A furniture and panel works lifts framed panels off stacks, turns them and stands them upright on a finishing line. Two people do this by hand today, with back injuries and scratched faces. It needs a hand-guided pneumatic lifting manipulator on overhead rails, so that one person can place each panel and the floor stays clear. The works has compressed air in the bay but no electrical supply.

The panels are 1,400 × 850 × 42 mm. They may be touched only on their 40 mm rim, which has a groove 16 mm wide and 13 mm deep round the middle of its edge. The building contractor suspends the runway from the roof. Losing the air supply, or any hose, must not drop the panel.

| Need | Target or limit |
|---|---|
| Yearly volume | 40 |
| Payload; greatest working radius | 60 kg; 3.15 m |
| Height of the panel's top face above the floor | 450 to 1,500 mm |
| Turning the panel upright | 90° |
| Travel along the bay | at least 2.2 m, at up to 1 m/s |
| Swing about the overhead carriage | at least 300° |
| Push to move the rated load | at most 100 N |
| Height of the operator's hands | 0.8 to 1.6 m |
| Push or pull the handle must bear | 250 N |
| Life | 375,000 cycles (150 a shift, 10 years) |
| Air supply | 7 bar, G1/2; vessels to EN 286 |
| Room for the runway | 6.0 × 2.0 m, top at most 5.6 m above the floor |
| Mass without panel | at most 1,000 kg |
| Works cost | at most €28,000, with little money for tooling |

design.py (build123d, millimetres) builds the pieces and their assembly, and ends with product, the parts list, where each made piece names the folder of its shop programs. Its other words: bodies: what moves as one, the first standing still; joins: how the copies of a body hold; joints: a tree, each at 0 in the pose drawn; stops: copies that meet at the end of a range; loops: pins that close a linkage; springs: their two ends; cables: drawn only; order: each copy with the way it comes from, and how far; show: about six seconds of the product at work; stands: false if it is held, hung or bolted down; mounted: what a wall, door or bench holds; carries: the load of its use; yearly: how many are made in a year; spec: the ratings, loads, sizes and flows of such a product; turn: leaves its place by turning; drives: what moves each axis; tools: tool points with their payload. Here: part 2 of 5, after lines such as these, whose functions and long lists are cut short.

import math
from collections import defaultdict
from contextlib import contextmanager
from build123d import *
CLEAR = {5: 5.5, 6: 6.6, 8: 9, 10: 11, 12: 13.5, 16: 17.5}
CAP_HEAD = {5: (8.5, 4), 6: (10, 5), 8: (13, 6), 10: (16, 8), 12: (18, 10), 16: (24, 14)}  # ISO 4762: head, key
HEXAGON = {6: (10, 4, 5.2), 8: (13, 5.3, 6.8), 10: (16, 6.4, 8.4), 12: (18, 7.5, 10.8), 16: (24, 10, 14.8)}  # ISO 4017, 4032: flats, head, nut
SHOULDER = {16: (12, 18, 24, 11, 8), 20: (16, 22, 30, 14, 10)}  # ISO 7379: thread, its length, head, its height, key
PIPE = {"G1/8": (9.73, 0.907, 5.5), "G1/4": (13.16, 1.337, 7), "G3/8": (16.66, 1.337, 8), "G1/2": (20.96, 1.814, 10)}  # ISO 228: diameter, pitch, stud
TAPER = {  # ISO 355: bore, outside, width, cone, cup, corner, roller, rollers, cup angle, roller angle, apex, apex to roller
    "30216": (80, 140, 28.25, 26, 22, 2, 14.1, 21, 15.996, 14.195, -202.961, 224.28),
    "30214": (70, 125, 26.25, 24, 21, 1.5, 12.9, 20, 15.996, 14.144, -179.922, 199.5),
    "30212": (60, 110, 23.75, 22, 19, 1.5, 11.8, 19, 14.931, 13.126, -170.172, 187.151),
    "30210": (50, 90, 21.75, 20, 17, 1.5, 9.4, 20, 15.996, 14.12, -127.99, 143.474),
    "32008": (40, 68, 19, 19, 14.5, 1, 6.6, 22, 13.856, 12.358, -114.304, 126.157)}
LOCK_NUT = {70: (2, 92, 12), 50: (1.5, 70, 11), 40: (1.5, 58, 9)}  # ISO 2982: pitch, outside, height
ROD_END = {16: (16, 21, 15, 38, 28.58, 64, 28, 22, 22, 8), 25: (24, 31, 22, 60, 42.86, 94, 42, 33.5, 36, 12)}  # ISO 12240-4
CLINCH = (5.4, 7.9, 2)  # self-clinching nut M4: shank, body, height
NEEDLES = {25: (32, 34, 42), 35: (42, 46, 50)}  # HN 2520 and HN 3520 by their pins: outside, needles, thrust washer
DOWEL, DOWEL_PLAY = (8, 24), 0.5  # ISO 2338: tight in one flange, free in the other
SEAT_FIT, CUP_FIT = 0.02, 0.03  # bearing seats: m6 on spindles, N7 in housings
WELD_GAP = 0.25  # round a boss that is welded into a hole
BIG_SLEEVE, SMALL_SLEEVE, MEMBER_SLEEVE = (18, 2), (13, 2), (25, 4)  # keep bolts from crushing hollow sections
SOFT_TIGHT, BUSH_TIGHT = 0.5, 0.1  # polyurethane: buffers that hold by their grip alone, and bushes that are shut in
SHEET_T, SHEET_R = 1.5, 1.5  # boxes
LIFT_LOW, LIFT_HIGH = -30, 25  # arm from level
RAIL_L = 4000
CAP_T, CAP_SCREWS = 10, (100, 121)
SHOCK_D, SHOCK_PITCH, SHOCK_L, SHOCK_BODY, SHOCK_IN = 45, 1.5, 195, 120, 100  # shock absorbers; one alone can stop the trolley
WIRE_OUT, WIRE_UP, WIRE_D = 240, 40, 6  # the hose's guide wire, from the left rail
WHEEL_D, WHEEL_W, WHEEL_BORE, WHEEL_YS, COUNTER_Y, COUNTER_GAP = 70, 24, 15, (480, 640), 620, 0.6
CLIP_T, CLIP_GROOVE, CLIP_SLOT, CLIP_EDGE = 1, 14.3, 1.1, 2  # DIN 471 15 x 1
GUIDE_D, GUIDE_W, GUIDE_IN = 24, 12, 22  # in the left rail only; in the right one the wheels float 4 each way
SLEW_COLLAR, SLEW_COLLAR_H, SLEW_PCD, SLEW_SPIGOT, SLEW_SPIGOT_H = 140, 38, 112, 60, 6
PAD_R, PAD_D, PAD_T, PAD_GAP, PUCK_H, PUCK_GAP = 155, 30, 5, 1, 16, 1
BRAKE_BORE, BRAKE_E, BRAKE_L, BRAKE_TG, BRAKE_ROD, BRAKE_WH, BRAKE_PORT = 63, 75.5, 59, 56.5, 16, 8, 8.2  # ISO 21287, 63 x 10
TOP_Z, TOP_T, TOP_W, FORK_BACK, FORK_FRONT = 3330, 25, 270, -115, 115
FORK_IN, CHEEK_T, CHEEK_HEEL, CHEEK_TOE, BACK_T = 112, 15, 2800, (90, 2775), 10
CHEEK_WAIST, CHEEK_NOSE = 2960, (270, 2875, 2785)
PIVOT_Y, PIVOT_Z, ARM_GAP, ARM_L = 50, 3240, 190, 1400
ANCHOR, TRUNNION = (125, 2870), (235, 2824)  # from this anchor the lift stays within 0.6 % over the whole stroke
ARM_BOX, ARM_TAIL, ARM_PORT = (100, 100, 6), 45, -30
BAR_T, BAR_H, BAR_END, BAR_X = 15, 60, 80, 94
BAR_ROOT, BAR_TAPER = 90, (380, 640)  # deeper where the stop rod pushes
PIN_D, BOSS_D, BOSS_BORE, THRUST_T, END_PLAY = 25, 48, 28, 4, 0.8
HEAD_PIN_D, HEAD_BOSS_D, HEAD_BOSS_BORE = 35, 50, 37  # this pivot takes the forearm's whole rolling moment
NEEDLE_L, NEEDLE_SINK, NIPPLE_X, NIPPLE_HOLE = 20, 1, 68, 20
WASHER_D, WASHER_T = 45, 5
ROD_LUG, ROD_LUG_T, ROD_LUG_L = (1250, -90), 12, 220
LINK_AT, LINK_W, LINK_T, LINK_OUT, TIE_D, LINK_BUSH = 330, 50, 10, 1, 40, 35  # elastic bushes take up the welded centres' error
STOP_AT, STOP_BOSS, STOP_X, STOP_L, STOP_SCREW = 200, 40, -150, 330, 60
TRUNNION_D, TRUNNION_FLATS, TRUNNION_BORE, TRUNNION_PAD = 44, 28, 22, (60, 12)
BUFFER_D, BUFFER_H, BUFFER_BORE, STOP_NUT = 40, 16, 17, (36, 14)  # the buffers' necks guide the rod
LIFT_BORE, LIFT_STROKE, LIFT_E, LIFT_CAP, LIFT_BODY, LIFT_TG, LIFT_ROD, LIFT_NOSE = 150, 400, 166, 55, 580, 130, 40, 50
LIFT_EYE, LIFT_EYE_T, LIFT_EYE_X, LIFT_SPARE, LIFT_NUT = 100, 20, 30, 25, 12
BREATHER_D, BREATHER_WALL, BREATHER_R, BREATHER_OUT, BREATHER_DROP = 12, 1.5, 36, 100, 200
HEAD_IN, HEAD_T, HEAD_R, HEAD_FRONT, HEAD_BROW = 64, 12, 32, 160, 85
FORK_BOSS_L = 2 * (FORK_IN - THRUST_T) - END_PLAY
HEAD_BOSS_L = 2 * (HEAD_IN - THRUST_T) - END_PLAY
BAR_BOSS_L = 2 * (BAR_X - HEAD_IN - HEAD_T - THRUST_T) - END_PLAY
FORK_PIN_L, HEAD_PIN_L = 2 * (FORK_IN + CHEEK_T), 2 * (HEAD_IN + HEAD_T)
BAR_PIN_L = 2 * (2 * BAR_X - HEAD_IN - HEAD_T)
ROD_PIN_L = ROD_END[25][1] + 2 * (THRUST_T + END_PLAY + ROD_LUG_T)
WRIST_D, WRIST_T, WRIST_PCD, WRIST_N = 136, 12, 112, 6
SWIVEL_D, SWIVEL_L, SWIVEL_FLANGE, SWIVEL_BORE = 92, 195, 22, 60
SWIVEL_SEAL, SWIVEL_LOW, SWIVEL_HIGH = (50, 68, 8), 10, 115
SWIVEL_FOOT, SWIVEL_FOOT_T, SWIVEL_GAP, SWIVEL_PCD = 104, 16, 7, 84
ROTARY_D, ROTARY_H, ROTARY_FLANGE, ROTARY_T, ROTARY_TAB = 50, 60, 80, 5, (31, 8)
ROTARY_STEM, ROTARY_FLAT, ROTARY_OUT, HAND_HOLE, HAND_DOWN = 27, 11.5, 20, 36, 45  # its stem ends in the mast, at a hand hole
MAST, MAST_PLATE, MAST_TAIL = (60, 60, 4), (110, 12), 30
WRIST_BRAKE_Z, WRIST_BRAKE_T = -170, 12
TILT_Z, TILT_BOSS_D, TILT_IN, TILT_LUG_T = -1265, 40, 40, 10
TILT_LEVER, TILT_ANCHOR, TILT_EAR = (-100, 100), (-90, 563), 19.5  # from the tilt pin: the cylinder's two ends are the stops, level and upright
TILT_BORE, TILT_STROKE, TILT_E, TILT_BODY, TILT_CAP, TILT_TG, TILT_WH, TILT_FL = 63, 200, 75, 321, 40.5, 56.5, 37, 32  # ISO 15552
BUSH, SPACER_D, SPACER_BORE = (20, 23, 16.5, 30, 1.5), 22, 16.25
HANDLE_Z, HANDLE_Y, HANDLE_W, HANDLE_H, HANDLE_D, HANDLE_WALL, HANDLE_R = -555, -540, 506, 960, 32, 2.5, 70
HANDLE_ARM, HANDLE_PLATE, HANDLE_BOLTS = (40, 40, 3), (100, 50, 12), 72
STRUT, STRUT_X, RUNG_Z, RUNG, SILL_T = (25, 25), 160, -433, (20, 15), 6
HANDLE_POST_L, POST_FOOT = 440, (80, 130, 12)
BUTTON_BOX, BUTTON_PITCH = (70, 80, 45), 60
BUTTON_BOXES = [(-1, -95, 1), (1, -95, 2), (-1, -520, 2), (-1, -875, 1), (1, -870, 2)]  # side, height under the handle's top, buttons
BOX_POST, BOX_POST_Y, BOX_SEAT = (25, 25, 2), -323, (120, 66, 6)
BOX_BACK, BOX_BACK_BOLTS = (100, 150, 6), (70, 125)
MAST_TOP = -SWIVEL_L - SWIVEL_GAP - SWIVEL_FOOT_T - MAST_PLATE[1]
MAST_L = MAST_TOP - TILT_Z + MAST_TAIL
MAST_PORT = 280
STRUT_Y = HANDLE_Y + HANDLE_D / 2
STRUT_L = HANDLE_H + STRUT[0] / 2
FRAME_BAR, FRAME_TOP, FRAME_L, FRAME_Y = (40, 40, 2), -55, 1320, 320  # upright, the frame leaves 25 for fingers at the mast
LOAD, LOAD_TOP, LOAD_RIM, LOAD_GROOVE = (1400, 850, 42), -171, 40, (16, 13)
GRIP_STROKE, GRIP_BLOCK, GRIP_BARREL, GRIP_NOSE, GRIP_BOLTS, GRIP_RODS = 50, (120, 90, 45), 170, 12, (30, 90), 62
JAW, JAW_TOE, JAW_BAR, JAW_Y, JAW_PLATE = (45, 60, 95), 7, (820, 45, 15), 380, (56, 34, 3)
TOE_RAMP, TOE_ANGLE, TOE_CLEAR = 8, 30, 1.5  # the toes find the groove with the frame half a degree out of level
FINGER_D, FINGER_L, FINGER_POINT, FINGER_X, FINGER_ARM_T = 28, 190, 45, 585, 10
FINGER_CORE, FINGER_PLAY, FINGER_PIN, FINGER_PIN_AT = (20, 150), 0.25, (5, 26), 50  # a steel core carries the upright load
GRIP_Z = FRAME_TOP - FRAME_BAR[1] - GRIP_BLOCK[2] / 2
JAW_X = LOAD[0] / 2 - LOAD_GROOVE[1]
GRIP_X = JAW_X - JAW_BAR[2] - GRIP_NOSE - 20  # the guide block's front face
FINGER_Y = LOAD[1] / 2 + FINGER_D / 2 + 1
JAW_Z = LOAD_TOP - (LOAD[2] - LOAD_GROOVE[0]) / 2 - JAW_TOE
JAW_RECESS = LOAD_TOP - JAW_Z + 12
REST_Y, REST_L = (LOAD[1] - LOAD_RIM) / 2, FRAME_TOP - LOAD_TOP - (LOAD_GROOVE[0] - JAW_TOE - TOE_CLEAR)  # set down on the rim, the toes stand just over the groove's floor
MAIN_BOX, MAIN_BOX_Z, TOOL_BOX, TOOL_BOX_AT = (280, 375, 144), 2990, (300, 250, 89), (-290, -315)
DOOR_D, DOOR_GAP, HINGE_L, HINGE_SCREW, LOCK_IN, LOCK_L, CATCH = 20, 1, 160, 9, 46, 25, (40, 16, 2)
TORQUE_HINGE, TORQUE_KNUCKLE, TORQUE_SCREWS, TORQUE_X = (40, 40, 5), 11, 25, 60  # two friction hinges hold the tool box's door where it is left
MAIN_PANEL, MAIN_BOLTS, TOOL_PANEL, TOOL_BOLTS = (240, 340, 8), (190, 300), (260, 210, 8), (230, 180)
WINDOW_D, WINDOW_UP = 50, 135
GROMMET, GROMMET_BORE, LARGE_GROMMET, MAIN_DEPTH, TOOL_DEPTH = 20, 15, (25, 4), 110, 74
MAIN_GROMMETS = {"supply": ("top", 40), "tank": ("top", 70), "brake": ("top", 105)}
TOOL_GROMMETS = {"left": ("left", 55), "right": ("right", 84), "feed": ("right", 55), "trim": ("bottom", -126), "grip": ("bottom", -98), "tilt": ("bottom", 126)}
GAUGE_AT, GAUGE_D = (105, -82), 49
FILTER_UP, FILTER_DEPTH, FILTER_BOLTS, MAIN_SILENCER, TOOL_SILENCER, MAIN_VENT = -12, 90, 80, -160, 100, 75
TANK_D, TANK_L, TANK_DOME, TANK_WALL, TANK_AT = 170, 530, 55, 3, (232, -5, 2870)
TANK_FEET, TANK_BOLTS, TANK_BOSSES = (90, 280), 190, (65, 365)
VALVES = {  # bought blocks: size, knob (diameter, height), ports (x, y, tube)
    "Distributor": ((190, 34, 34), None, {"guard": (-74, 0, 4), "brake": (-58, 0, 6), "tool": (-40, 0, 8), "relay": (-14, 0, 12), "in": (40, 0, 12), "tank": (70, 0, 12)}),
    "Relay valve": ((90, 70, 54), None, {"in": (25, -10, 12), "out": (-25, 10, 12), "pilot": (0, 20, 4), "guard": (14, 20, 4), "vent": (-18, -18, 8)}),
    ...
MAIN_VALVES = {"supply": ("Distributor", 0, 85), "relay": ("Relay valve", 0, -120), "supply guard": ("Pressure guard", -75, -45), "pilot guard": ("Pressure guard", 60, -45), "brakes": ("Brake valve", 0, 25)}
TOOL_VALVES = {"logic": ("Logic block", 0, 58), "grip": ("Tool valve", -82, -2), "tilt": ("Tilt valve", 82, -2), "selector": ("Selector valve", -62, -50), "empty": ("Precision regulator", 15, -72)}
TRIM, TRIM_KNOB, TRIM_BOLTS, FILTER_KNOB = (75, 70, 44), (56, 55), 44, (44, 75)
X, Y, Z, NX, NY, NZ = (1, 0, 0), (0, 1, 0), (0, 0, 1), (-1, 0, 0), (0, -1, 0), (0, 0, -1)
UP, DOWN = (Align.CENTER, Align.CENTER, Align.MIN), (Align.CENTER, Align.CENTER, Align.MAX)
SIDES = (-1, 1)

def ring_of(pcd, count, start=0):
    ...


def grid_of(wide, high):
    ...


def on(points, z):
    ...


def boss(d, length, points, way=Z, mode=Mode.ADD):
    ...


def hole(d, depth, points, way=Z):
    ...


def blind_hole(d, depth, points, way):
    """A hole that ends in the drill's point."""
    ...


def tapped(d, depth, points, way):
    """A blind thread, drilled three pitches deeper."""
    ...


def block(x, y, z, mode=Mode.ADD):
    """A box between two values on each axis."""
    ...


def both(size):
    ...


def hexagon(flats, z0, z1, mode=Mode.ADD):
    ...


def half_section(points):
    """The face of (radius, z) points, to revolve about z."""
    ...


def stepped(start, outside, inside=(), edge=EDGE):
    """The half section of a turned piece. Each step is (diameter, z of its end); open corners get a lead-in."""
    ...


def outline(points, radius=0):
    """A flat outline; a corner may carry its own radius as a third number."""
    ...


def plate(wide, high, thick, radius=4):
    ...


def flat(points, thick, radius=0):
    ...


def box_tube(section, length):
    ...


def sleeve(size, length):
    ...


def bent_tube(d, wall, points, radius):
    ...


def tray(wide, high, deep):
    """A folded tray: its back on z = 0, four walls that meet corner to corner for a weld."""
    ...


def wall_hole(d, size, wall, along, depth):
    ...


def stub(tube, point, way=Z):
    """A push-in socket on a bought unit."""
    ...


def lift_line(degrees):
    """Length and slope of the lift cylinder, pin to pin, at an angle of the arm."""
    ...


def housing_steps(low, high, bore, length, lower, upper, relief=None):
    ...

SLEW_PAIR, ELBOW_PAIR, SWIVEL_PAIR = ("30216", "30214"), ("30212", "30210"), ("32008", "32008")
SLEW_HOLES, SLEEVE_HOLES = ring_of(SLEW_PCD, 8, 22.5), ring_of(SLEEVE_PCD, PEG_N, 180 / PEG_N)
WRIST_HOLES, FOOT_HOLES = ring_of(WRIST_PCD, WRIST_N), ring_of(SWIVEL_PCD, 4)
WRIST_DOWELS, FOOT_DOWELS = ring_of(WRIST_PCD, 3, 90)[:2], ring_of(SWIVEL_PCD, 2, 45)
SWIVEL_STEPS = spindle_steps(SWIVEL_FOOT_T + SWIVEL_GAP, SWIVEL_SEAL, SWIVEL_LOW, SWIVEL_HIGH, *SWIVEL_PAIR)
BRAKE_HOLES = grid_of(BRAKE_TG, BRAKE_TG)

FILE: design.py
def make_swivel_housing():
    inside = housing_steps(SWIVEL_LOW, SWIVEL_HIGH, SWIVEL_BORE, SWIVEL_L - ROTARY_T, *SWIVEL_PAIR)
    with BuildPart() as part:
        revolve(stepped(0, [(SWIVEL_D, SWIVEL_L - SWIVEL_FLANGE), (WRIST_D, SWIVEL_L)], [*inside, (ROTARY_FLANGE + 0.2, SWIVEL_L)], 1), Axis.Z)
        hole(10, SWIVEL_FLANGE, on(WRIST_HOLES, SWIVEL_L), NZ)
        hole(DOWEL[0], SWIVEL_FLANGE, on(WRIST_DOWELS, SWIVEL_L), NZ)
    return part.part


def make_swivel_spindle():
    top = SWIVEL_STEPS[-1][1]
    with BuildPart() as part:
        revolve(stepped(0, [(SWIVEL_FOOT, SWIVEL_FOOT_T), *SWIVEL_STEPS], edge=1), Axis.Z)
        hole(ROTARY_STEM + 1, top, [(0, 0, 0)])
        hole(8, SWIVEL_FOOT_T, on(FOOT_HOLES, 0))
        hole(DOWEL[0], SWIVEL_FOOT_T, on(FOOT_DOWELS, 0))
    return part.part


# ================================================================ fork
FORK_PINS = [(PIVOT_Y, PIVOT_Z), (PIVOT_Y, PIVOT_Z - ARM_GAP), ANCHOR]
TANK_HOLES = [(TANK_AT[1] + s * TANK_BOLTS / 2, TANK_AT[2] + z) for s in SIDES for z in TANK_FEET]


def make_top_plate():
    front = FORK_FRONT - 15
    with BuildPart() as part:
        flat([(-TOP_W / 2, FORK_BACK), (TOP_W / 2, FORK_BACK), (TOP_W / 2, front), (-TOP_W / 2, front)], TOP_T, 6)
        hole(SLEW_SPIGOT + 0.5, TOP_T, [(0, 0, 0)])
        hole(CLEAR[12], TOP_T, on(SLEW_HOLES, 0))
    return part.part


def cheek():
    """Drawn under the top plate: x runs out along the arm, y is up."""
    nose, brow, chin = CHEEK_NOSE
    points = [(FORK_BACK, TOP_Z, 0), (FORK_BACK, CHEEK_HEEL, 10), (*CHEEK_TOE, 60), (nose, chin, 25), (nose, brow, 25), (FORK_FRONT, CHEEK_WAIST, 40), (FORK_FRONT, TOP_Z - 40, 20), (FORK_FRONT - 20, TOP_Z, 0)]
    flat([(y, z - TOP_Z, r) for y, z, r in points], CHEEK_T)
    hole(PIN_D, CHEEK_T, [(y, z - TOP_Z, 0) for y, z in FORK_PINS])


def make_left_cheek():
    with BuildPart() as part:
        cheek()
        hole(PIN_D, CHEEK_T, [(TRUNNION[0], TRUNNION[1] - TOP_Z, 0)])
    return part.part


def make_right_cheek():
    with BuildPart() as part:
        cheek()
        hole(8, CHEEK_T, [(y, z - TOP_Z, 0) for y, z in TANK_HOLES])
    return part.part


def make_back_plate():
    low, high = CHEEK_HEEL + 10 - MAIN_BOX_Z, TOP_Z - MAIN_BOX_Z
    with BuildPart() as part:
        flat([(-FORK_IN, low), (FORK_IN, low), (FORK_IN, high), (-FORK_IN, high)], BACK_T)
        hole(8, BACK_T, on(grid_of(*MAIN_BOLTS), 0))
        hole(WINDOW_D, BACK_T, [(0, WINDOW_UP, 0)])
    return part.part


# ================================================================ parallelogram
def pivot_boss(length, pin_d, outside, bore, nipple):
    """Grease enters between the two bearings and leaves past the thrust washers."""
    seat, cup = length / 2 - NEEDLE_L - NEEDLE_SINK, NEEDLES[pin_d][0] - CUP_FIT
    revolve(stepped(-length / 2, [(outside, length / 2)], [(cup, -seat), (bore, seat), (cup, length / 2)]), Axis.Z)
    hole(6, outside / 2, [(0, 0, nipple)], X)


def make_fork_boss():
    with BuildPart() as part:
        pivot_boss(FORK_BOSS_L, PIN_D, BOSS_D, BOSS_BORE, NIPPLE_X)
    return part.part


def make_head_boss():
    with BuildPart() as part:
        pivot_boss(HEAD_BOSS_L, HEAD_PIN_D, HEAD_BOSS_D, HEAD_BOSS_BORE, 0)
    return part.part


def make_bar_boss():
    half = BAR_BOSS_L / 2
    with BuildPart() as part:
        revolve(stepped(-half, [(BOSS_D, half)], [(BOSS_BORE, half - NEEDLE_L - NEEDLE_SINK), (NEEDLES[PIN_D][0] - CUP_FIT, half)]), Axis.Z)
    return part.part


def pin(length, d=PIN_D):
    revolve(stepped(-length / 2, [(d, length / 2)], edge=1), Axis.Z)
    depth = min(20, length / 2 - 10)
    tapped(10, depth, [(0, 0, -length / 2)], Z)
    tapped(10, depth, [(0, 0, length / 2)], NZ)


def make_fork_pin():
    with BuildPart() as part:
        pin(FORK_PIN_L)
    return part.part


def make_head_pin():
    with BuildPart() as part:
        pin(HEAD_PIN_L, HEAD_PIN_D)
    return part.part


def make_bar_pin():
    with BuildPart() as part:
        pin(BAR_PIN_L)
    return part.part


def make_rod_pin():
    with BuildPart() as part:
        pin(ROD_PIN_L)
    return part.part


def make_end_washer():
    with BuildPart() as part:
        Cylinder(WASHER_D / 2, WASHER_T, align=UP)
        hole(CLEAR[10], WASHER_T, [(0, 0, 0)])
    return part.part


def make_upper_arm():
    x = -ARM_BOX[0] / 2
    with BuildPart() as part:
        box_tube(ARM_BOX, ARM_L + 2 * ARM_TAIL)
        hole(BOSS_D + WELD_GAP, ARM_BOX[0], [(x, 0, ARM_TAIL)], X)
        hole(HEAD_BOSS_D, ARM_BOX[0], [(x, 0, ARM_TAIL + ARM_L)], X)
        hole(NIPPLE_HOLE, ARM_BOX[2], [(0, -ARM_BOX[1] / 2, ARM_TAIL + ARM_L)], Y)
        hole(TIE_D + WELD_GAP, ARM_BOX[0], [(x, 0, ARM_TAIL + LINK_AT)], X)
    return part.part


def make_arm_cap():
    with BuildPart() as part:
        plate(*ARM_BOX[:2], LARGE_GROMMET[1], 2 * ARM_BOX[2])
        hole(*LARGE_GROMMET, [(0, ARM_PORT, 0)])
    return part.part


def make_lower_bar():
    side = [(0, BAR_ROOT / 2), (BAR_TAPER[0], BAR_ROOT / 2), (BAR_TAPER[1], BAR_H / 2), (ARM_L, BAR_H / 2)]
    with BuildPart() as part:
        with BuildSketch() as sketch:
            Polygon(*[(x, -y) for x, y in side], *side[::-1], align=None)
            Circle(BAR_ROOT / 2)
            with Locations((ARM_L, 0)):
                Circle(BAR_END / 2)
            fillet(sketch.vertices().filter_by(lambda v: BAR_TAPER[1] + 1 < v.X < ARM_L), 60)
        extrude(amount=BAR_T)
        hole(BOSS_D + WELD_GAP, BAR_T, [(0, 0, 0), (ARM_L, 0, 0)])
        hole(STOP_BOSS + WELD_GAP, BAR_T, [(STOP_AT, 0, 0)])
        hole(TIE_D + WELD_GAP, BAR_T, [(LINK_AT, 0, 0)])
    return part.part


def make_rod_lug():
    drop = -ROD_LUG[1] - ARM_BOX[1] / 2
    with BuildPart() as part:
        flat([(-ROD_LUG_L + 60, drop, 0), (-ROD_LUG_L + 60, drop - 10, 6), (-12, -30, 30), (32, -30, 26), (60, drop, 0)], ROD_LUG_T)
        hole(PIN_D, ROD_LUG_T, [(0, 0, 0)])
    return part.part


JOURNAL_D, JOURNAL_L = PIN_D - 0.08, LINK_T + END_PLAY
LINK_X = BAR_X + BAR_T / 2 + LINK_OUT


def make_tie_bar():
    end = LINK_X + JOURNAL_L
    with BuildPart() as part:
        revolve(stepped(-end, [(JOURNAL_D, -LINK_X), (TIE_D, LINK_X), (JOURNAL_D, end)]), Axis.Z)
        tapped(10, 18, [(0, 0, -end)], Z)
        tapped(10, 18, [(0, 0, end)], NZ)
    return part.part


def make_link_stud():
    with BuildPart() as part:
        revolve(stepped(-BAR_T - LINK_OUT, [(TIE_D, 0), (JOURNAL_D, JOURNAL_L)]), Axis.Z)
        tapped(10, 18, [(0, 0, JOURNAL_L)], NZ)
    return part.part


def make_link():
    with BuildPart() as part:
        with BuildSketch():
            SlotCenterToCenter(ARM_GAP, LINK_W)
        extrude(amount=LINK_T)
        hole(LINK_BUSH, LINK_T, [(s * ARM_GAP / 2, 0, 0) for s in SIDES])
    return part.part


def make_link_bush():
    with BuildPart() as part:
        revolve(stepped(0, [(LINK_BUSH + BUSH_TIGHT, LINK_T)]), Axis.Z)
        hole(PIN_D, LINK_T, [(0, 0, 0)])
    return part.part


def make_head_plate(upper_pin=HEAD_PIN_D):
    with BuildPart() as part:
        flat([(-HEAD_R, -HEAD_R, HEAD_R - 2), (HEAD_FRONT, -HEAD_R, 8), (HEAD_FRONT, HEAD_BROW, 30), (HEAD_R - 8, ARM_GAP + HEAD_R + 4, HEAD_R), (-HEAD_R, ARM_GAP + HEAD_R + 4, HEAD_R - 2)], HEAD_T)
        hole(PIN_D, HEAD_T, [(0, 0, 0)])
        hole(upper_pin, HEAD_T, [(0, ARM_GAP, 0)])
    return part.part


def make_eye_plate():
    with BuildPart() as part:
        plate(LIFT_E, LIFT_E, LIFT_EYE_T, 12)
        hole(CLEAR[16], LIFT_EYE_T, on(grid_of(LIFT_TG, LIFT_TG), 0))
    return part.part


def make_eye_lug():
    reach = LIFT_EYE - LIFT_EYE_T
    with BuildPart() as part:
        flat([(reach, -60, 0), (reach, 60, 0), (-42, 36, 34), (-42, -36, 34)], CHEEK_T)
        hole(BOSS_D + WELD_GAP, CHEEK_T, [(0, 0, 0)])
    return part.part


STOP_BOSS_L = -STOP_X - ROD_END[16][1] / 2 + BAR_X + BAR_T / 2
STOP_SINK = STOP_SCREW - ROD_END[16][1] + 1
TRUNNION_OUT, TRUNNION_IN = -STOP_X - FORK_IN - CHEEK_T, CHEEK_T + TRUNNION_PAD[1] + END_PLAY


def make_stop_boss():
    """Runs through both bars. The shoulder of the stop rod's screw sinks into it and takes the shear."""
    with BuildPart() as part:
        revolve(stepped(0, [(STOP_BOSS, STOP_BOSS_L - 4), (24, STOP_BOSS_L)]), Axis.Z)
        blind_hole(16, STOP_SINK, [(0, 0, STOP_BOSS_L)], NZ)
        tapped(12, STOP_SINK + SHOULDER[16][1] + 2, [(0, 0, STOP_BOSS_L)], NZ)
    return part.part


def make_trunnion():
    with BuildPart() as part:
        revolve(stepped(-TRUNNION_IN, [(JOURNAL_D, 0), (TRUNNION_D, 2 * TRUNNION_OUT)]), Axis.Z)
        hole(TRUNNION_BORE, TRUNNION_D, [(-TRUNNION_D / 2, 0, TRUNNION_OUT)], X)
        for s in SIDES:
            block((s * TRUNNION_FLATS / 2, s * TRUNNION_D), both(TRUNNION_D), (0, 2 * TRUNNION_OUT), Mode.SUBTRACT)  # seats for the buffers
        tapped(10, 18, [(0, 0, -TRUNNION_IN)], Z)
    return part.part


def make_lift_buffer():
    with BuildPart() as part:
        revolve(stepped(1 - TRUNNION_FLATS / 2, [(TRUNNION_BORE + SOFT_TIGHT, 0), (BUFFER_D, BUFFER_H)]), Axis.Z)
        hole(BUFFER_BORE, BUFFER_H + TRUNNION_FLATS, [(0, 0, BUFFER_H)], NZ)
    return part.part


def make_stop_nut():
    with BuildPart() as part:
        hexagon(STOP_NUT[0], 0, STOP_NUT[1])
        hole(16, STOP_NUT[1], [(0, 0, 0)])
    return part.part


def make_trunnion_pad():
    with BuildPart() as part:
        boss(*TRUNNION_PAD, [(0, 0, 0)])
        hole(PIN_D, TRUNNION_PAD[1], [(0, 0, 0)])
    return part.part


BREATHER_PATH = [(0, 0, 0), (BREATHER_OUT, 0, 0), (BREATHER_OUT, 0, -BREATHER_DROP)]


def make_breather_pipe():
    with BuildPart() as part:
        bent_tube(BREATHER_D, BREATHER_WALL, BREATHER_PATH, BREATHER_R)
    return part.part


# ================================================================ mast and handle
WRIST_BRAKE_X = SWIVEL_D / 2 + PUCK_GAP + PUCK_H + BRAKE_WH  # the cylinder's face
WRIST_BRAKE_UP = WRIST_BRAKE_Z - MAST_TOP - MAST_PLATE[1]
TILT_BOSS_L = 2 * (TILT_IN - BUSH[4]) - END_PLAY
HANDLE_ARM_L = -STRUT_Y - HANDLE_PLATE[2] - MAST[1] / 2
BOX_POST_L = TOOL_BOX_AT[1] - TOOL_BOX[1] / 2 - BOX_SEAT[2] - HANDLE_Z - HANDLE_ARM[1] / 2
SEAT_BOLTS = [(s * (BOX_SEAT[0] / 2 - 15), 0) for s in SIDES]


def make_mast():
    with BuildPart() as part:
        box_tube(MAST, MAST_L)
        hole(TILT_BOSS_D + WELD_GAP, MAST[0], [(-MAST[0] / 2, 0, MAST_TAIL)], X)
        hole(LARGE_GROMMET[0], MAST[2], [(MAST[0] / 2, 0, MAST_L - MAST_PORT)], NX)
        hole(HAND_HOLE, MAST[2], [(0, MAST[1] / 2, MAST_L - HAND_DOWN)], NY)
    return part.part


def make_mast_plate():
    half = MAST_PLATE[0] / 2
    with BuildPart() as part:
        flat([(-half, -half, 35), (WRIST_BRAKE_X + 8, -half), (WRIST_BRAKE_X + 8, half), (-half, half, 35)], MAST_PLATE[1], 10)
        with BuildSketch() as key:
            Circle(ROTARY_STEM / 2 + 0.3)
            split(bisect_by=Plane.YZ.offset(ROTARY_FLAT + 0.3), keep=Keep.BOTTOM)  # turns the rotary joint's stem
        extrude(key.sketch, amount=MAST_PLATE[1], mode=Mode.SUBTRACT)
        hole(CLEAR[8], MAST_PLATE[1], on(FOOT_HOLES, 0))
        hole(DOWEL[0] + DOWEL_PLAY, MAST_PLATE[1], on(FOOT_DOWELS, 0))
    return part.part


def make_brake_upright():
    half = BRAKE_E / 2 + 1
    with BuildPart() as part:
        flat([(-half, -WRIST_BRAKE_UP, 0), (half, -WRIST_BRAKE_UP, 0), (half, half), (-half, half)], WRIST_BRAKE_T, 8)
        hole(PAD_D + 0.5, WRIST_BRAKE_T, [(0, 0, 0)])
        hole(6, WRIST_BRAKE_T, on(BRAKE_HOLES, 0))
    return part.part


def make_brake_shoe(faced=True):
    """Its face is curved to the swivel's housing."""
    with BuildPart() as part:
        revolve(stepped(-14, [(10, -3.15), (7.6, 0), (PAD_D, PUCK_H + 4)]), Axis.Z)
        if faced:
            hole(SWIVEL_D, PAD_D, [(-PAD_D / 2, 0, PUCK_H + SWIVEL_D / 2)], X)
    return part.part


def make_tilt_boss():
    with BuildPart() as part:
        revolve(stepped(-TILT_BOSS_L / 2, [(TILT_BOSS_D, TILT_BOSS_L / 2)], [(BUSH[1], TILT_BOSS_L / 2)]), Axis.Z)
    return part.part


def make_tilt_ear():
    reach = -TILT_ANCHOR[0] - MAST[1] / 2
    with BuildPart() as part:
        flat([(reach, -12, 0), (reach, 70, 0), (-17, 17, 16), (-17, -17, 16)], TILT_LUG_T)
        hole(16, TILT_LUG_T, [(0, 0, 0)])
    return part.part


def make_tilt_lug():
    y, z = TILT_LEVER
    with BuildPart() as part:
        flat([(-110, FRAME_TOP - 32, 6), (60, FRAME_TOP - 32, 6), (60, FRAME_TOP + 5, 10), (22, 24, 20), (y + 8, z + 24, 18), (y - 22, z + 20, 18)], TILT_LUG_T)
        hole(BUSH[0], TILT_LUG_T, [(0, 0, 0)])
        hole(16, TILT_LUG_T, [(y, z, 0)])
    return part.part


SPACER_L = TILT_IN - ROD_END[16][1] / 2 - END_PLAY


def make_eye_spacer():
    with BuildPart() as part:
        revolve(stepped(0, [(SPACER_D, SPACER_L)]), Axis.Z)
        hole(SPACER_BORE, SPACER_L, [(0, 0, 0)])
    return part.part


def make_handle_arm():
    with BuildPart() as part:
        box_tube(HANDLE_ARM, HANDLE_ARM_L)
    return part.part


def make_handle_post():
    with BuildPart() as part:
        box_tube(HANDLE_ARM, HANDLE_POST_L)
    return part.part


def make_handle_plate():
    with BuildPart() as part:
        plate(*HANDLE_PLATE, 6)
        hole(8, HANDLE_PLATE[2], [(s * HANDLE_BOLTS / 2, 0, 0) for s in SIDES])
    return part.part


RUNG_BOLTS = [(s * (HANDLE_ARM[0] / 2 + 9), 0) for s in SIDES]
TRIM_AT = (45, -85)  # the trim regulator, from the rung's middle
TRIM_HOLES = [(TRIM_AT[0] - 20, TRIM_AT[1] + s * TRIM_BOLTS / 2) for s in SIDES]


def make_post_foot():
    with BuildPart() as part:
        flat([(-POST_FOOT[0] / 2, 20), (-POST_FOOT[0] / 2, -50), (8, -65), (8, 10 - POST_FOOT[1]), (POST_FOOT[0] / 2, 10 - POST_FOOT[1]), (POST_FOOT[0] / 2, 20)], POST_FOOT[2], 6)
        hole(6, POST_FOOT[2], on(RUNG_BOLTS + TRIM_HOLES, 0))
    return part.part


HANDLE_PATH = [(-HANDLE_W / 2, 0, -HANDLE_H), (-HANDLE_W / 2, 0, 0), (HANDLE_W / 2, 0, 0), (HANDLE_W / 2, 0, -HANDLE_H)]
HANDLE_HOLES = [s * x for s in SIDES for x in (HANDLE_BOLTS / 2, STRUT_X)]


def make_handle():
    with BuildPart() as part:
        bent_tube(HANDLE_D, HANDLE_WALL, HANDLE_PATH, HANDLE_R)
        hole(SMALL_SLEEVE[0] + WELD_GAP, HANDLE_D, [(x, -HANDLE_D / 2, 0) for x in HANDLE_HOLES], Y)
    return part.part


def make_handle_sleeve():
    with BuildPart() as part:
        sleeve(SMALL_SLEEVE, HANDLE_D)
    return part.part


SILL_HOLES = [(s * STRUT_X, (HANDLE_D + STRUT[1]) / 2) for s in SIDES]


def make_handle_sill():
    x, y = HANDLE_W / 2 + 22, HANDLE_D / 2
    with BuildPart() as part:
        flat([(-x, -y - 6), (x, -y - 6), (x, y + STRUT[1] + 4), (-x, y + STRUT[1] + 4)], SILL_T, 16)
        hole(CLEAR[6], SILL_T, on(SILL_HOLES, 0))
        hole(6, SILL_T, [(s * HANDLE_W / 2, 0, 0) for s in SIDES])  # vents
    return part.part


def button_height(buttons):
    return BUTTON_BOX[1] + (buttons - 1) * BUTTON_PITCH


def button_screws(buttons):
    return [s * (button_height(buttons) / 2 - 10) for s in SIDES]


def strut(side):
    """Its foot on z = 0, its front on y = 0."""
    block(both(STRUT[0]), (0, STRUT[1]), (0, STRUT_L))
    hole(8, STRUT[1], [(0, 0, HANDLE_H)], Y)
    hole(6, STRUT[1], [(0, 0, HANDLE_H + RUNG_Z)], Y)
    hole(5, STRUT[1], [(0, 0, HANDLE_H + z + k) for s, z, n in BUTTON_BOXES if s == side for k in button_screws(n)], Y)
    tapped(6, 12, [(0, STRUT[1] / 2, 0)], Z)


def make_left_strut():
    with BuildPart() as part:
        strut(-1)
    return part.part


def make_right_strut():
    with BuildPart() as part:
        strut(1)
    return part.part


RUNG_HOLES = RUNG_BOLTS + [(s * STRUT_X, 0) for s in SIDES]


def make_rung():
    with BuildPart() as part:
        plate(2 * STRUT_X + STRUT[0], *RUNG)
        hole(CLEAR[6], RUNG[1], on(RUNG_HOLES, 0))
    return part.part


def make_box_post():
    with BuildPart() as part:
        box_tube(BOX_POST, BOX_POST_L)
    return part.part


def make_box_seat():
    with BuildPart() as part:
        plate(*BOX_SEAT, 8)
        hole(6, BOX_SEAT[2], on(SEAT_BOLTS, 0))
    return part.part


BACK_FOOT = -TOOL_BOX[1] / 2 - BOX_SEAT[2]
BACK_HOLES = [(x, BACK_FOOT + BOX_BACK_BOLTS[1]) for x in both(BOX_BACK_BOLTS[0])]


def make_box_back():
    """About the tool box's middle; screwed to the valve panel, so that a push on the box doesn't bend its floor."""
    x, top = BOX_BACK[0] / 2, BACK_FOOT + BOX_BACK[1]
    with BuildPart() as part:
        flat([(-x, BACK_FOOT, 0), (x, BACK_FOOT, 0), (x, top), (-x, top)], BOX_BACK[2], 10)
        hole(CLEAR[6], BOX_BACK[2], on(BACK_HOLES, 0))
    return part.part


# ================================================================ gripper
FRAME_TIE_L = 2 * FRAME_Y - FRAME_BAR[0]
GRIP_HOLES = [s * (GRIP_X - x) for s in SIDES for x in GRIP_BOLTS]
JAW_BOLTS = [(s * 15, GRIP_Z - JAW_Z) for s in SIDES]
NOSE_BOLTS = [s * 16 for s in SIDES]


def make_frame_beam():
    with BuildPart() as part:
        box_tube(FRAME_BAR, FRAME_L)
        points = [(0, FRAME_BAR[1] / 2, FRAME_L / 2 + x) for x in GRIP_HOLES]
        hole(CLEAR[8], FRAME_BAR[1], points, NY)
        hole(SMALL_SLEEVE[0] + WELD_GAP, FRAME_BAR[2], points, NY)
    return part.part


def make_frame_sleeve():
    with BuildPart() as part:
        sleeve(SMALL_SLEEVE, FRAME_BAR[1] - FRAME_BAR[2])
    return part.part


def valve_holes(kind):
    wide, high, _ = VALVES[kind][0]
    return [(s * (wide / 2 - 7), s * (high / 2 - 7) if high > 40 else 0) for s in SIDES]


MANIFOLD_Y = 130  # on the side that tilts toward the mast, so the hoses slacken


def make_frame_tie():
    with BuildPart() as part:
        box_tube(FRAME_BAR, FRAME_TIE_L)
    return part.part


def make_manifold_pad():
    with BuildPart() as part:
        plate(VALVES["Jaw manifold"][0][0] + 6, 30, 8)
        hole(5, 8, on(valve_holes("Jaw manifold"), 0))
    return part.part


def make_finger_arm():
    reach = FINGER_Y - FRAME_Y + FRAME_BAR[0] / 2 - 6
    with BuildPart() as part:
        flat([(-15, 16, 14), (-15, -reach), (15, -reach), (15, 16, 14)], FINGER_ARM_T, 3)
        hole(CLEAR[10], FINGER_ARM_T, [(0, 0, 0), (0, REST_Y - FINGER_Y, 0)])
    return part.part


def make_sensor_arm():
    """About the load sensor's screw; its root is welded to the beam's side."""
    reach = REST_Y - FRAME_Y - FRAME_BAR[0] / 2
    with BuildPart() as part:
        flat([(-16, -16, 6), (16, -16, 6), (16, reach, 0), (-16, reach, 0)], FINGER_ARM_T)
        hole(CLEAR[8], FINGER_ARM_T, [(0, 0, 0)])
    return part.part


def make_finger():
    r = FINGER_D / 2
    with BuildPart() as part:
        revolve(half_section([(0, 0), (4, 0), (r, FINGER_POINT), (r, FINGER_L - 1), (r - 1, FINGER_L), (0, FINGER_L)]), Axis.Z)
        blind_hole(FINGER_CORE[0] + FINGER_PLAY, FINGER_CORE[1], [(0, 0, FINGER_L)], NZ)
        hole(FINGER_PIN[0], FINGER_D, [(-r, 0, FINGER_L - FINGER_PIN_AT)], X)
    return part.part


def make_finger_core():
    """Hangs from z = 0."""
    d, length = FINGER_CORE
    with BuildPart() as part:
        revolve(stepped(1 - length, [(d, 0)]), Axis.Z)
        tapped(10, 28, [(0, 0, 0)], NZ)
        hole(FINGER_PIN[0], d, [(-d / 2, 0, -FINGER_PIN_AT)], X)
    return part.part


def make_rest():
    with BuildPart() as part:
        revolve(stepped(0, [(FINGER_D, REST_L)], edge=1), Axis.Z)
        tapped(10, 28, [(0, 0, REST_L)], NZ)
    return part.part


def make_jaw_bar():
    with BuildPart() as part:
        plate(*JAW_BAR, 8)
        hole(CLEAR[8], JAW_BAR[2], [(s * FRAME_Y + y, 0, 0) for s in SIDES for y in NOSE_BOLTS])
        hole(8, JAW_BAR[2], [(s * JAW_Y + y, 0, 0) for s in SIDES for y, _ in JAW_BOLTS])
    return part.part


def make_jaw_plate():
    with BuildPart() as part:
        plate(*JAW_PLATE)
        hole(CLEAR[8], JAW_PLATE[2], [(y, 0, 0) for y, _ in JAW_BOLTS])
    return part.part


def make_jaw():
    """Its inner face on x = 0; the toe enters the groove round the load."""
    with BuildPart() as part:
        block((0, JAW[0]), both(JAW[1]), (0, JAW[2]))
        block((0, LOAD_GROOVE[1]), both(JAW[1]), (JAW_TOE, JAW_RECESS), Mode.SUBTRACT)
        ramp = [(0, JAW_TOE - TOE_RAMP * math.tan(math.radians(TOE_ANGLE))), (TOE_RAMP, JAW_TOE), (0, JAW_TOE)]
        extrude(Plane.XZ * outline(ramp), amount=JAW[1] / 2, both=True, mode=Mode.SUBTRACT)
        hole(CLEAR[8], JAW[0], [(0, y, z) for y, z in JAW_BOLTS], X)
    return part.part


# ================================================================ boxes
def hinge_screws(depth):
    return [(s * (HINGE_L / 2 - 25), depth) for s in SIDES]


def hinge_holes(size, wall, depth):
    """For the pin at this depth: the main door's piano hinge is at one side, the tool door's friction hinges below."""
    if wall == "bottom":
        for along in [x + k for x in both(2 * TORQUE_X) for k in both(TORQUE_SCREWS)]:
            wall_hole(CLINCH[0], size, wall, along, depth - TORQUE_SCREWS / 2)
    else:
        for along, level in hinge_screws(depth - HINGE_SCREW):
            wall_hole(2.6, size, wall, along, level)


def box_shell(size, grommets, level, hinge):
    tray(*size)
    for wall, along in grommets.values():
        wall_hole(GROMMET, size, wall, along, level)
    hinge_holes(size, hinge, size[2] + DOOR_GAP / 2)


def make_main_box():
    with BuildPart() as part:
        box_shell(MAIN_BOX, MAIN_GROMMETS, MAIN_DEPTH, "right")
        hole(CLEAR[8], SHEET_T, on(grid_of(*MAIN_BOLTS), 0))
        hole(WINDOW_D, SHEET_T, [(0, WINDOW_UP, 0)])
        for s in SIDES:
            wall_hole(CLEAR[6], MAIN_BOX, "left", FILTER_UP + s * FILTER_BOLTS / 2, FILTER_DEPTH)
        wall_hole(13.5, MAIN_BOX, "left", MAIN_SILENCER, FILTER_DEPTH)
        wall_hole(GROMMET, MAIN_BOX, "bottom", MAIN_VENT, FILTER_DEPTH)  # lets the valves' bleed air out
    return part.part


def make_tool_box():
    with BuildPart() as part:
        box_shell(TOOL_BOX, TOOL_GROMMETS, TOOL_DEPTH, "bottom")
        hole(CLEAR[6], SHEET_T, on(grid_of(*TOOL_BOLTS) + BACK_HOLES, 0))
        for x, _ in SEAT_BOLTS:
            wall_hole(CLEAR[6], TOOL_BOX, "bottom", x, TOOL_BOX_AT[0] - BOX_POST_Y)
        wall_hole(13.5, TOOL_BOX, "top", TOOL_SILENCER, TOOL_DEPTH)
    return part.part


MAIN_LOCK, TOOL_LOCK = (LOCK_IN - MAIN_BOX[0] / 2, 0), (0, TOOL_BOX[1] / 2 - LOCK_IN)


def door(size, hinge, lock, turned):
    """Seen from inside, so left and right change places."""
    tray(*size[:2], DOOR_D)
    hinge_holes(size, hinge, DOOR_D + DOOR_GAP / 2)
    with BuildSketch() as opening:
        with Locations((-lock[0], lock[1])):
            Circle(9.6)
            Rectangle(20, 16.2, rotation=turned, mode=Mode.INTERSECT)  # the cam lock's double-D hole
    extrude(opening.sketch, amount=SHEET_T, mode=Mode.SUBTRACT)


def make_main_door():
    with BuildPart() as part:
        door(MAIN_BOX, "left", MAIN_LOCK, 0)
    return part.part


def make_tool_door():
    with BuildPart() as part:
        door(TOOL_BOX, "bottom", TOOL_LOCK, 90)
        hole(13.5, SHEET_T, [(-GAUGE_AT[0], GAUGE_AT[1], 0)])
    return part.part

def make_door_catch():
    with BuildPart() as part:
        flat([(0, -CATCH[0] / 2, 0), (CATCH[1], -CATCH[0] / 2), (CATCH[1], CATCH[0] / 2), (0, CATCH[0] / 2, 0)], CATCH[2], 4)
    return part.part


def valve_panel(size, valves):
    plate(*size, 8)
    hole(5, size[2], [(x + a, y + b, 0) for kind, x, y in valves.values() for a, b in valve_holes(kind)])


def make_main_panel():
    with BuildPart() as part:
        valve_panel(MAIN_PANEL, MAIN_VALVES)
        hole(CLEAR[8], MAIN_PANEL[2], on(grid_of(*MAIN_BOLTS), 0))
        hole(WINDOW_D, MAIN_PANEL[2], [(0, WINDOW_UP, 0)])
    return part.part


def make_tool_panel():
    with BuildPart() as part:
        valve_panel(TOOL_PANEL, TOOL_VALVES)
        hole(6, TOOL_PANEL[2], on(grid_of(*TOOL_BOLTS) + BACK_HOLES, 0))
    return part.part


# ================================================================ bought parts
def make_cap_screw(d, length):
    head, key = CAP_HEAD[d]
    with BuildPart() as part:
        revolve(half_section([(0, -length), (d / 2 - 0.6, -length), (d / 2, 0.6 - length), (d / 2, 0), (head / 2, 0), (head / 2, 0.9 * d), (head / 2 - 0.1 * d, d), (0, d)]), Axis.Z)
        hexagon(key, 0.45 * d, d, Mode.SUBTRACT)
    return part.part


def make_hex_bolt(d, length):
    flats, head, _ = HEXAGON[d]
    with BuildPart() as part:
        revolve(half_section([(0, -length), (d / 2 - 0.6, -length), (d / 2, 0.6 - length), (d / 2, 0), (0, 0)]), Axis.Z)
        hexagon(flats, 0, head)
    return part.part


def make_nut(d, flats=None, high=None):
    with BuildPart() as part:
        hexagon(flats or HEXAGON[d][0], 0, high or HEXAGON[d][2])
        hole(d, high or HEXAGON[d][2], [(0, 0, 0)])
    return part.part


def make_nylon_nut(d):
    flats, _, high = HEXAGON[d]
    with BuildPart() as part:
        hexagon(flats, 0, high)
        with Locations((0, 0, high)):
            Cone(0.47 * flats, 0.4 * flats, 0.3 * d, align=UP)
        hole(d, high + 0.3 * d, [(0, 0, 0)])
    return part.part


def make_set_screw(d, length):
    with BuildPart() as part:
        revolve(half_section([(0, -length), (d / 2 - 0.6, -length), (d / 2, 0.6 - length), (d / 2, 0), (0, 0)]), Axis.Z)
        hexagon(d / 2, -0.78 * d, 0, Mode.SUBTRACT)
    return part.part


def make_sunk_screw(d, length):
    with BuildPart() as part:
        revolve(half_section([(0, -length), (d / 2 - 0.4, -length), (d / 2, 0.4 - length), (d / 2, -0.62 * d), (1.12 * d, 0), (0, 0)]), Axis.Z)
        hexagon(2.5, -0.4 * d, 0, Mode.SUBTRACT)
    return part.part


def make_clinch_nut():
    shank, body, high = CLINCH
    with BuildPart() as part:
        boss(body, high, [(0, 0, 0)])
        boss(shank, 0.9, [(0, 0, 0)], NZ)
        hole(4, high + 0.9, [(0, 0, high)], NZ)
    return part.part


def make_washer(bore, outside, thick):
    with BuildPart() as part:
        sleeve((outside, (outside - bore) / 2), thick)
    return part.part


def make_dowel(d, length):
    with BuildPart() as part:
        revolve(stepped(0, [(d, length)], edge=d / 10), Axis.Z)
    return part.part


def make_grease_nipple():
    with BuildPart() as part:
        revolve(half_section([(0, -5.5), (2.4, -5.5), (3, -4.9), (3, 3), (2.45, 4.4), (2.45, 5.8), (3.25, 6.8), (3.25, 7.9), (1.6, 10.5), (0, 10.5)]), Axis.Z)
        hexagon(7, 0, 3)
        hole(2.5, 8.5, [(0, 0, -5.5)])
    return part.part


def make_tapping_screw():
    with BuildPart() as part:
        revolve(half_section([(0, -9.5), (0.35, -9.5), (1.75, -6.7), (1.75, 0), (3.3, 0), (3.3, 1.7), (2.25, 2.9), (0, 2.9)]), Axis.Z)
        block(both(3.6), both(0.8), (1.4, 2.9), Mode.SUBTRACT)
        block(both(0.8), both(3.6), (1.4, 2.9), Mode.SUBTRACT)
    return part.part


def make_shoulder_screw(d, length):
    thread, long, head, high, key = SHOULDER[d]
    with BuildPart() as part:
        revolve(stepped(-long, [(thread, 0), (d - 0.04, length), (head, length + high)]), Axis.Z)
        hexagon(key, length + 0.4 * high, length + high, Mode.SUBTRACT)
    return part.part


def make_stop_rod():
    with BuildPart() as part:
        revolve(stepped(-STOP_L, [(16, 0)]), Axis.Z)
    return part.part


def make_circlip():
    inner, lug, back, gap = CLIP_GROOVE / 2, 3.6, 2.2, 3.3
    with BuildPart() as part:
        with BuildSketch():
            with Locations((0, 0.2 * back)):
                Circle(inner + 0.8 * back)
            with Locations((0, -0.6 * inner)):
                Rectangle(3 * gap, inner + lug, align=(Align.CENTER, Align.MAX))
            Circle(inner + lug, mode=Mode.INTERSECT)
            Circle(inner, mode=Mode.SUBTRACT)
            Rectangle(gap, inner + 2 * lug, align=(Align.CENTER, Align.MAX), mode=Mode.SUBTRACT)
            with Locations((-gap, -inner - 1.2), (gap, -inner - 1.2)):
                Circle(0.85, mode=Mode.SUBTRACT)
        extrude(amount=CLIP_T)
    return part.part


def make_wheel():
    r, hub, w = WHEEL_D / 2, WHEEL_BORE / 2, WHEEL_W
    face = [(hub, 0), (hub + 4, 0), (hub + 4, 1), (17.5, 1), (17.5, 0.5), (r - 1.5, 0.5), (r, 2)]
    with BuildPart() as part:
        revolve(half_section(face + [(a, w - b) for a, b in face[::-1]]), Axis.Z)
    return part.part


def make_guide_roller():
    with BuildPart() as part:
        revolve(stepped(-14, [(8, 0), (13, 1), (GUIDE_D, 1 + GUIDE_W)], edge=0.4), Axis.Z)
        hexagon(5, GUIDE_W - 4, GUIDE_W + 1, Mode.SUBTRACT)
    return part.part


SHOCK_TAIL = SHOCK_IN - SHOCK_L


def make_shock_absorber():
    """The end cap's inner face is z = 0."""
    # The plunger gives 48 beyond each end of the travel; it is drawn out, as one piece with the body
    with BuildPart() as part:
        revolve(stepped(SHOCK_TAIL, [(SHOCK_D, SHOCK_TAIL + SHOCK_BODY), (10, SHOCK_IN - 15), (25, SHOCK_IN)], edge=1), Axis.Z)
    return part.part


WIRE_L, WIRE_STUD = RAIL_L + 2 * CAP_T + 40, 60


def make_guide_wire():
    with BuildPart() as part:
        revolve(stepped(0, [(8, WIRE_STUD), (WIRE_D, WIRE_L - WIRE_STUD), (8, WIRE_L)]), Axis.Z)
    return part.part


def make_taper_cup(size):
    _, outside, _, _, wide, corner, _, _, angle, _, apex, _ = TAPER[size]
    slope = math.tan(math.radians(angle))
    with BuildPart() as part:
        Cylinder(outside / 2, wide, align=UP)
        fillet(part.edges().filter_by(GeomType.CIRCLE).sort_by(Axis.Z)[0], corner)
        Cone(0.04 - apex * slope, 0.04 + (wide - apex) * slope, wide, align=UP, mode=Mode.SUBTRACT)
    return part.part


def make_taper_cone(size):
    bore, outside, width, wide, _, corner, roller, count, angle, lean, apex, reach = TAPER[size]
    half = math.radians(angle - lean)
    slope, long = math.tan(math.radians(lean) - half), 0.68 * wide
    low, high = width - 0.87 * wide, width - 0.19 * wide
    r_low, r_high = (low - apex) * slope + 0.05, (high - apex) * slope + 0.05
    with BuildPart() as part:
        with Locations(*[Rot(0, 0, 360 * k / count) * Pos(0, 0, apex) * Rot(0, lean, 0) * Pos(0, 0, reach) for k in range(count)]):
            Cone((reach - long / 2) * math.tan(half), (reach + long / 2) * math.tan(half), long)
        revolve(half_section([(bore / 2, width - wide), (r_low + 0.12 * roller, width - wide), (r_low + 0.12 * roller, low), (r_low + 0.3, low), (r_high + 0.3, high),
                              (r_high + 0.35 * roller, high), (r_high + 0.35 * roller, width), (bore / 2 + corner, width), (bore / 2, width - corner)]), Axis.Z)
    return part.part


def make_shaft_seal(d, outside, wide):
    r, room = d / 2, (outside - d) / 2
    shell = [(0.93, 0), (1, 0.1), (1, 0.9), (0.93, 1), (0.76, 1), (0.72, 0.95), (0.72, 0.28)]
    lip = [(0.3, 0.28), (0.25, 0.42), (0.36, 0.8), (0.3, 0.95), (0.23, 0.95), (0, 0.72), (0.2, 0.28), (0.22, 0)]
    with BuildPart() as part:
        revolve(half_section([(r + a * room, b * wide) for a, b in shell] + [(r + a * wide, b * wide) for a, b in lip]), Axis.Z)
    return part.part


def make_lock_nut(d):
    _, outside, high = LOCK_NUT[d]
    with BuildPart() as part:
        revolve(half_section([(d / 2, 0), (outside / 2 - 4, 0), (outside / 2, 2.5), (outside / 2, high), (d / 2, high)]), Axis.Z)
        with PolarLocations(outside / 2, 4):
            Box(6, 7, high, align=UP, mode=Mode.SUBTRACT)
    return part.part


def make_needle_cup(d):
    with BuildPart() as part:
        Cylinder(NEEDLES[d][0] / 2, NEEDLE_L, align=UP)
        fillet(part.edges().filter_by(GeomType.CIRCLE), 0.8)
        hole(NEEDLES[d][0] - 2, NEEDLE_L - 2, [(0, 0, 1)])
        hole(d + 1, NEEDLE_L, [(0, 0, 0)])
    return part.part


def make_needle_set(d):
    needle = 2.5
    middle = (d + needle) / 2
    with BuildPart() as part:
        boss(2 * middle + needle / 2, NEEDLE_L - 2.2, [(0, 0, 1.1)])
        hole(2 * middle - 0.4 * needle, NEEDLE_L, [(0, 0, 0)])
        boss(needle - 0.02, NEEDLE_L - 3.6, on(ring_of(2 * middle, NEEDLES[d][1]), 1.8))
    return part.part


def make_thrust_washer(d):
    return make_washer(d + 0.2, NEEDLES[d][2], THRUST_T)


def make_bush():
    bore, outside, long, flange, wall = BUSH
    with BuildPart() as part:
        revolve(stepped(wall - long, [(outside, 0), (flange, wall)], [(bore, wall)], 0.3), Axis.Z)
    return part.part


def make_rod_end(bore):
    thread, _, wide, head, ball, reach, deep, neck, flats, high = ROD_END[bore]
    with BuildPart() as part:
        boss(head, wide, [(0, -wide / 2, 0)], Y)
        fillet(part.edges().filter_by(GeomType.CIRCLE), wide * 0.15)
        boss(neck, reach - ball / 4 - head / 4, [(0, 0, -reach)])
        hexagon(flats, -reach, high - reach)
        hole(thread, deep, [(0, 0, -reach)])
        Sphere(ball / 2 + 0.03, mode=Mode.SUBTRACT)
    return part.part


def make_rod_end_ball(bore):
    _, wide, _, _, ball = ROD_END[bore][:5]
    with BuildPart() as part:
        Sphere(ball / 2)
        Box(ball, wide, ball, mode=Mode.INTERSECT)
        hole(bore, wide, [(0, -wide / 2, 0)], Y)
    return part.part


LIFT_RODS = grid_of(LIFT_TG, LIFT_TG)
LIFT_PISTON = LIFT_BODY - 2 * LIFT_CAP - LIFT_STROKE
LIFT_THREAD = 48
LIFT_SHOULDER = lift_line(LIFT_LOW)[0] - LIFT_SPARE - LIFT_EYE - ROD_END[25][5] - LIFT_NUT  # from the rear face, rod in


def make_lift_cylinder_cap():
    with BuildPart() as part:
        plate(LIFT_E, LIFT_E, LIFT_CAP, 14)
        hole(16, 26, on(LIFT_RODS, 0))
        hole(PIPE["G1/2"][0], 14, [(0, LIFT_E / 2, LIFT_CAP / 2)], NY)
        hole(14, LIFT_E / 2, [(0, 0, LIFT_CAP / 2)], Y)
        hole(30, LIFT_CAP / 2 + 10, [(0, 0, LIFT_CAP)], NZ)
    return part.part


def make_lift_cylinder_barrel():
    front = LIFT_BODY - LIFT_CAP
    with BuildPart() as part:
        with BuildSketch(Plane.XY.offset(front)):
            RectangleRounded(LIFT_E, LIFT_E, 14)
        extrude(amount=LIFT_CAP)
        boss(LIFT_BORE + 10, front - LIFT_CAP, [(0, 0, LIFT_CAP)])
        boss(14, front - LIFT_CAP, on(LIFT_RODS, LIFT_CAP))  # tie rods
        boss(24, 14, on(LIFT_RODS, LIFT_BODY))
        boss(65, LIFT_NOSE, [(0, 0, LIFT_BODY)])
        hole(LIFT_BORE, front - LIFT_CAP, [(0, 0, LIFT_CAP)])
        hole(LIFT_ROD + 0.1, LIFT_CAP + LIFT_NOSE, [(0, 0, front)])
        hole(PIPE["G1/2"][0], 14, [(0, LIFT_E / 2, front + LIFT_CAP / 2)], NY)
        hole(14, 40, [(0, LIFT_E / 2, front + LIFT_CAP / 2)], NY)
        hole(12, LIFT_CAP / 2, [(0, LIFT_E / 2 - 32, front)])
    return part.part


def make_lift_cylinder_rod():
    with BuildPart() as part:
        revolve(stepped(LIFT_CAP, [(LIFT_BORE - 0.1, LIFT_CAP + LIFT_PISTON), (LIFT_ROD, LIFT_SHOULDER), (24, LIFT_SHOULDER + LIFT_THREAD)], edge=1), Axis.Z)
    return part.part


TILT_RODS = grid_of(TILT_TG, TILT_TG)
TILT_PORTS = (TILT_CAP / 2, TILT_BODY - TILT_CAP / 2)


def make_tilt_cylinder():
    with BuildPart() as part:
        for z, side, long in ((0, TILT_E, TILT_CAP), (TILT_CAP, TILT_E - 3, TILT_BODY - 2 * TILT_CAP), (TILT_BODY - TILT_CAP, TILT_E, TILT_CAP)):
            with BuildSketch(Plane.XY.offset(z)):
                RectangleRounded(side, side, 8)
            extrude(amount=long)
        with Locations((0, 0, TILT_BODY / 2)):
            with PolarLocations(TILT_E / 2 - 1.5, 4):
                Box(6, 5.2, TILT_BODY - 2 * TILT_CAP, mode=Mode.SUBTRACT)  # sensor slots
        boss(45, 27, [(0, 0, TILT_BODY)])
        boss(45, 4, [(0, 0, 0)], NZ)
        hole(TILT_BORE, TILT_BODY - 2 * TILT_CAP, [(0, 0, TILT_CAP)])
        hole(20.1, TILT_CAP + 27, [(0, 0, TILT_BODY - TILT_CAP)])
        hole(8, 16, on(TILT_RODS, 0))
        hole(8, 16, on(TILT_RODS, TILT_BODY), NZ)
        hole(PIPE["G3/8"][0], 10, [(TILT_E / 2, 0, z) for z in TILT_PORTS], NX)
    return part.part


def make_tilt_cylinder_rod():
    shoulder = TILT_BODY + TILT_WH
    with BuildPart() as part:
        revolve(stepped(TILT_CAP, [(TILT_BORE - 0.1, TILT_BODY - TILT_CAP - TILT_STROKE), (20, shoulder), (16, shoulder + 32)], edge=1), Axis.Z)
    return part.part


CLEVIS_W, CLEVIS_GAP, CLEVIS_T = 70, 40, 11  # ISO 15552 MP2, 63 bore


def make_tilt_clevis():
    """About its pin, which lies along x; the cylinder's rear face is at z = TILT_FL."""
    with BuildPart() as part:
        boss(32, CLEVIS_W, [(-CLEVIS_W / 2, 0, 0)], X)
        block(both(CLEVIS_W), both(32), (0, TILT_FL - CLEVIS_T))
        block(both(CLEVIS_GAP), both(40), (-20, TILT_FL - CLEVIS_T), Mode.SUBTRACT)
        with BuildSketch(Plane.XY.offset(TILT_FL - CLEVIS_T)):
            RectangleRounded(TILT_E, TILT_E, 8)
        extrude(amount=CLEVIS_T)
        hole(16, CLEVIS_W, [(-CLEVIS_W / 2, 0, 0)], X)
        hole(CLEAR[8], CLEVIS_T, on(TILT_RODS, TILT_FL), NZ)
        hole(45.1, 4.5, [(0, 0, TILT_FL)], NZ)
    return part.part


def make_brake_cylinder():
    """Its front face on z = 0, the body below."""
    with BuildPart() as part:
        with BuildSketch():
            RectangleRounded(BRAKE_E, BRAKE_E, 6.5)
        extrude(amount=-BRAKE_L)
        hole(6.8, BRAKE_L, on(BRAKE_HOLES, 0), NZ)
        hole(BRAKE_ROD + 0.1, 14, [(0, 0, 0)], NZ)
        hole(BRAKE_BORE, 24, [(0, 0, -14)], NZ)
        hole(PIPE["G1/8"][0], 7, [(0, -BRAKE_E / 2, BRAKE_PORT - BRAKE_L)], Y)
    return part.part


def make_brake_piston():
    with BuildPart() as part:
        revolve(stepped(-38, [(BRAKE_BORE - 0.1, -24), (BRAKE_ROD, BRAKE_WH)]), Axis.Z)
        hole(10, 16, [(0, 0, BRAKE_WH)], NZ)
    return part.part


def make_brake_pad(high, stud):
    with BuildPart() as part:
        revolve(stepped(-12, [(stud, 0), (PAD_D, high)]), Axis.Z)
    return part.part


GRIP_TAIL = -GRIP_BLOCK[0] - GRIP_BARREL
GRIP_OUT = JAW_X - JAW_BAR[2] - GRIP_NOSE - GRIP_X
GRIP_PORTS = [((GRIP_TAIL, 0, 0), NX), ((-GRIP_BLOCK[0] - 75, GRIP_BLOCK[2] / 2, 0), Y)]  # open, shut
GRIP_THROTTLE = (GRIP_TAIL + 65, -GRIP_BLOCK[2] / 2, 0)


def make_grip_cylinder():
    """The guide block's front face on x = 0; the rods come out toward +x."""
    long, wide, high = GRIP_BLOCK
    with BuildPart() as part:
        block((-long, 0), both(wide), both(high))
        block((GRIP_TAIL, -long), both(high), both(high - 3))
        chamfer(part.edges().filter_by(Axis.X), 3)
        hole(12.1, long, [(0, s * GRIP_RODS / 2, 0) for s in SIDES], NX)
        hole(12.1, long + 30, [(0, 0, 0)], NX)
        hole(32, GRIP_STROKE + 40, [(-long - 30, 0, 0)], NX)
        hole(8, 14, [(-x, 0, high / 2) for x in GRIP_BOLTS], NZ)
        for point, way in GRIP_PORTS:
            stub(6, point, way)
        boss(KNOB_STEM, 10, [GRIP_THROTTLE], NY)
    return part.part


def make_grip_slide():
    long, wide, high = GRIP_BLOCK
    piston = -long - 30 - GRIP_STROKE - 35
    with BuildPart() as part:
        block((GRIP_OUT, GRIP_OUT + GRIP_NOSE), both(wide), both(high - 5))
        boss(12, GRIP_OUT + long + GRIP_STROKE + 10, [(GRIP_OUT, s * GRIP_RODS / 2, 0) for s in SIDES], NX)
        boss(12, GRIP_OUT - piston, [(GRIP_OUT, 0, 0)], NX)
        boss(31.9, 40, [(piston, 0, 0)], X)
        hole(8, GRIP_NOSE, [(GRIP_OUT, y, 0) for y in NOSE_BOLTS], X)
    return part.part


def make_grip_throttle():
    """The knob that sets the jaws' speed, a finger's width behind the guide rod's end."""
    with BuildPart() as part:
        revolve(stepped(0, [(16, 6), (26, 18)], edge=1.5), Axis.Z)
        hole(KNOB_STEM, 10, [(0, 0, 0)])
    return part.part
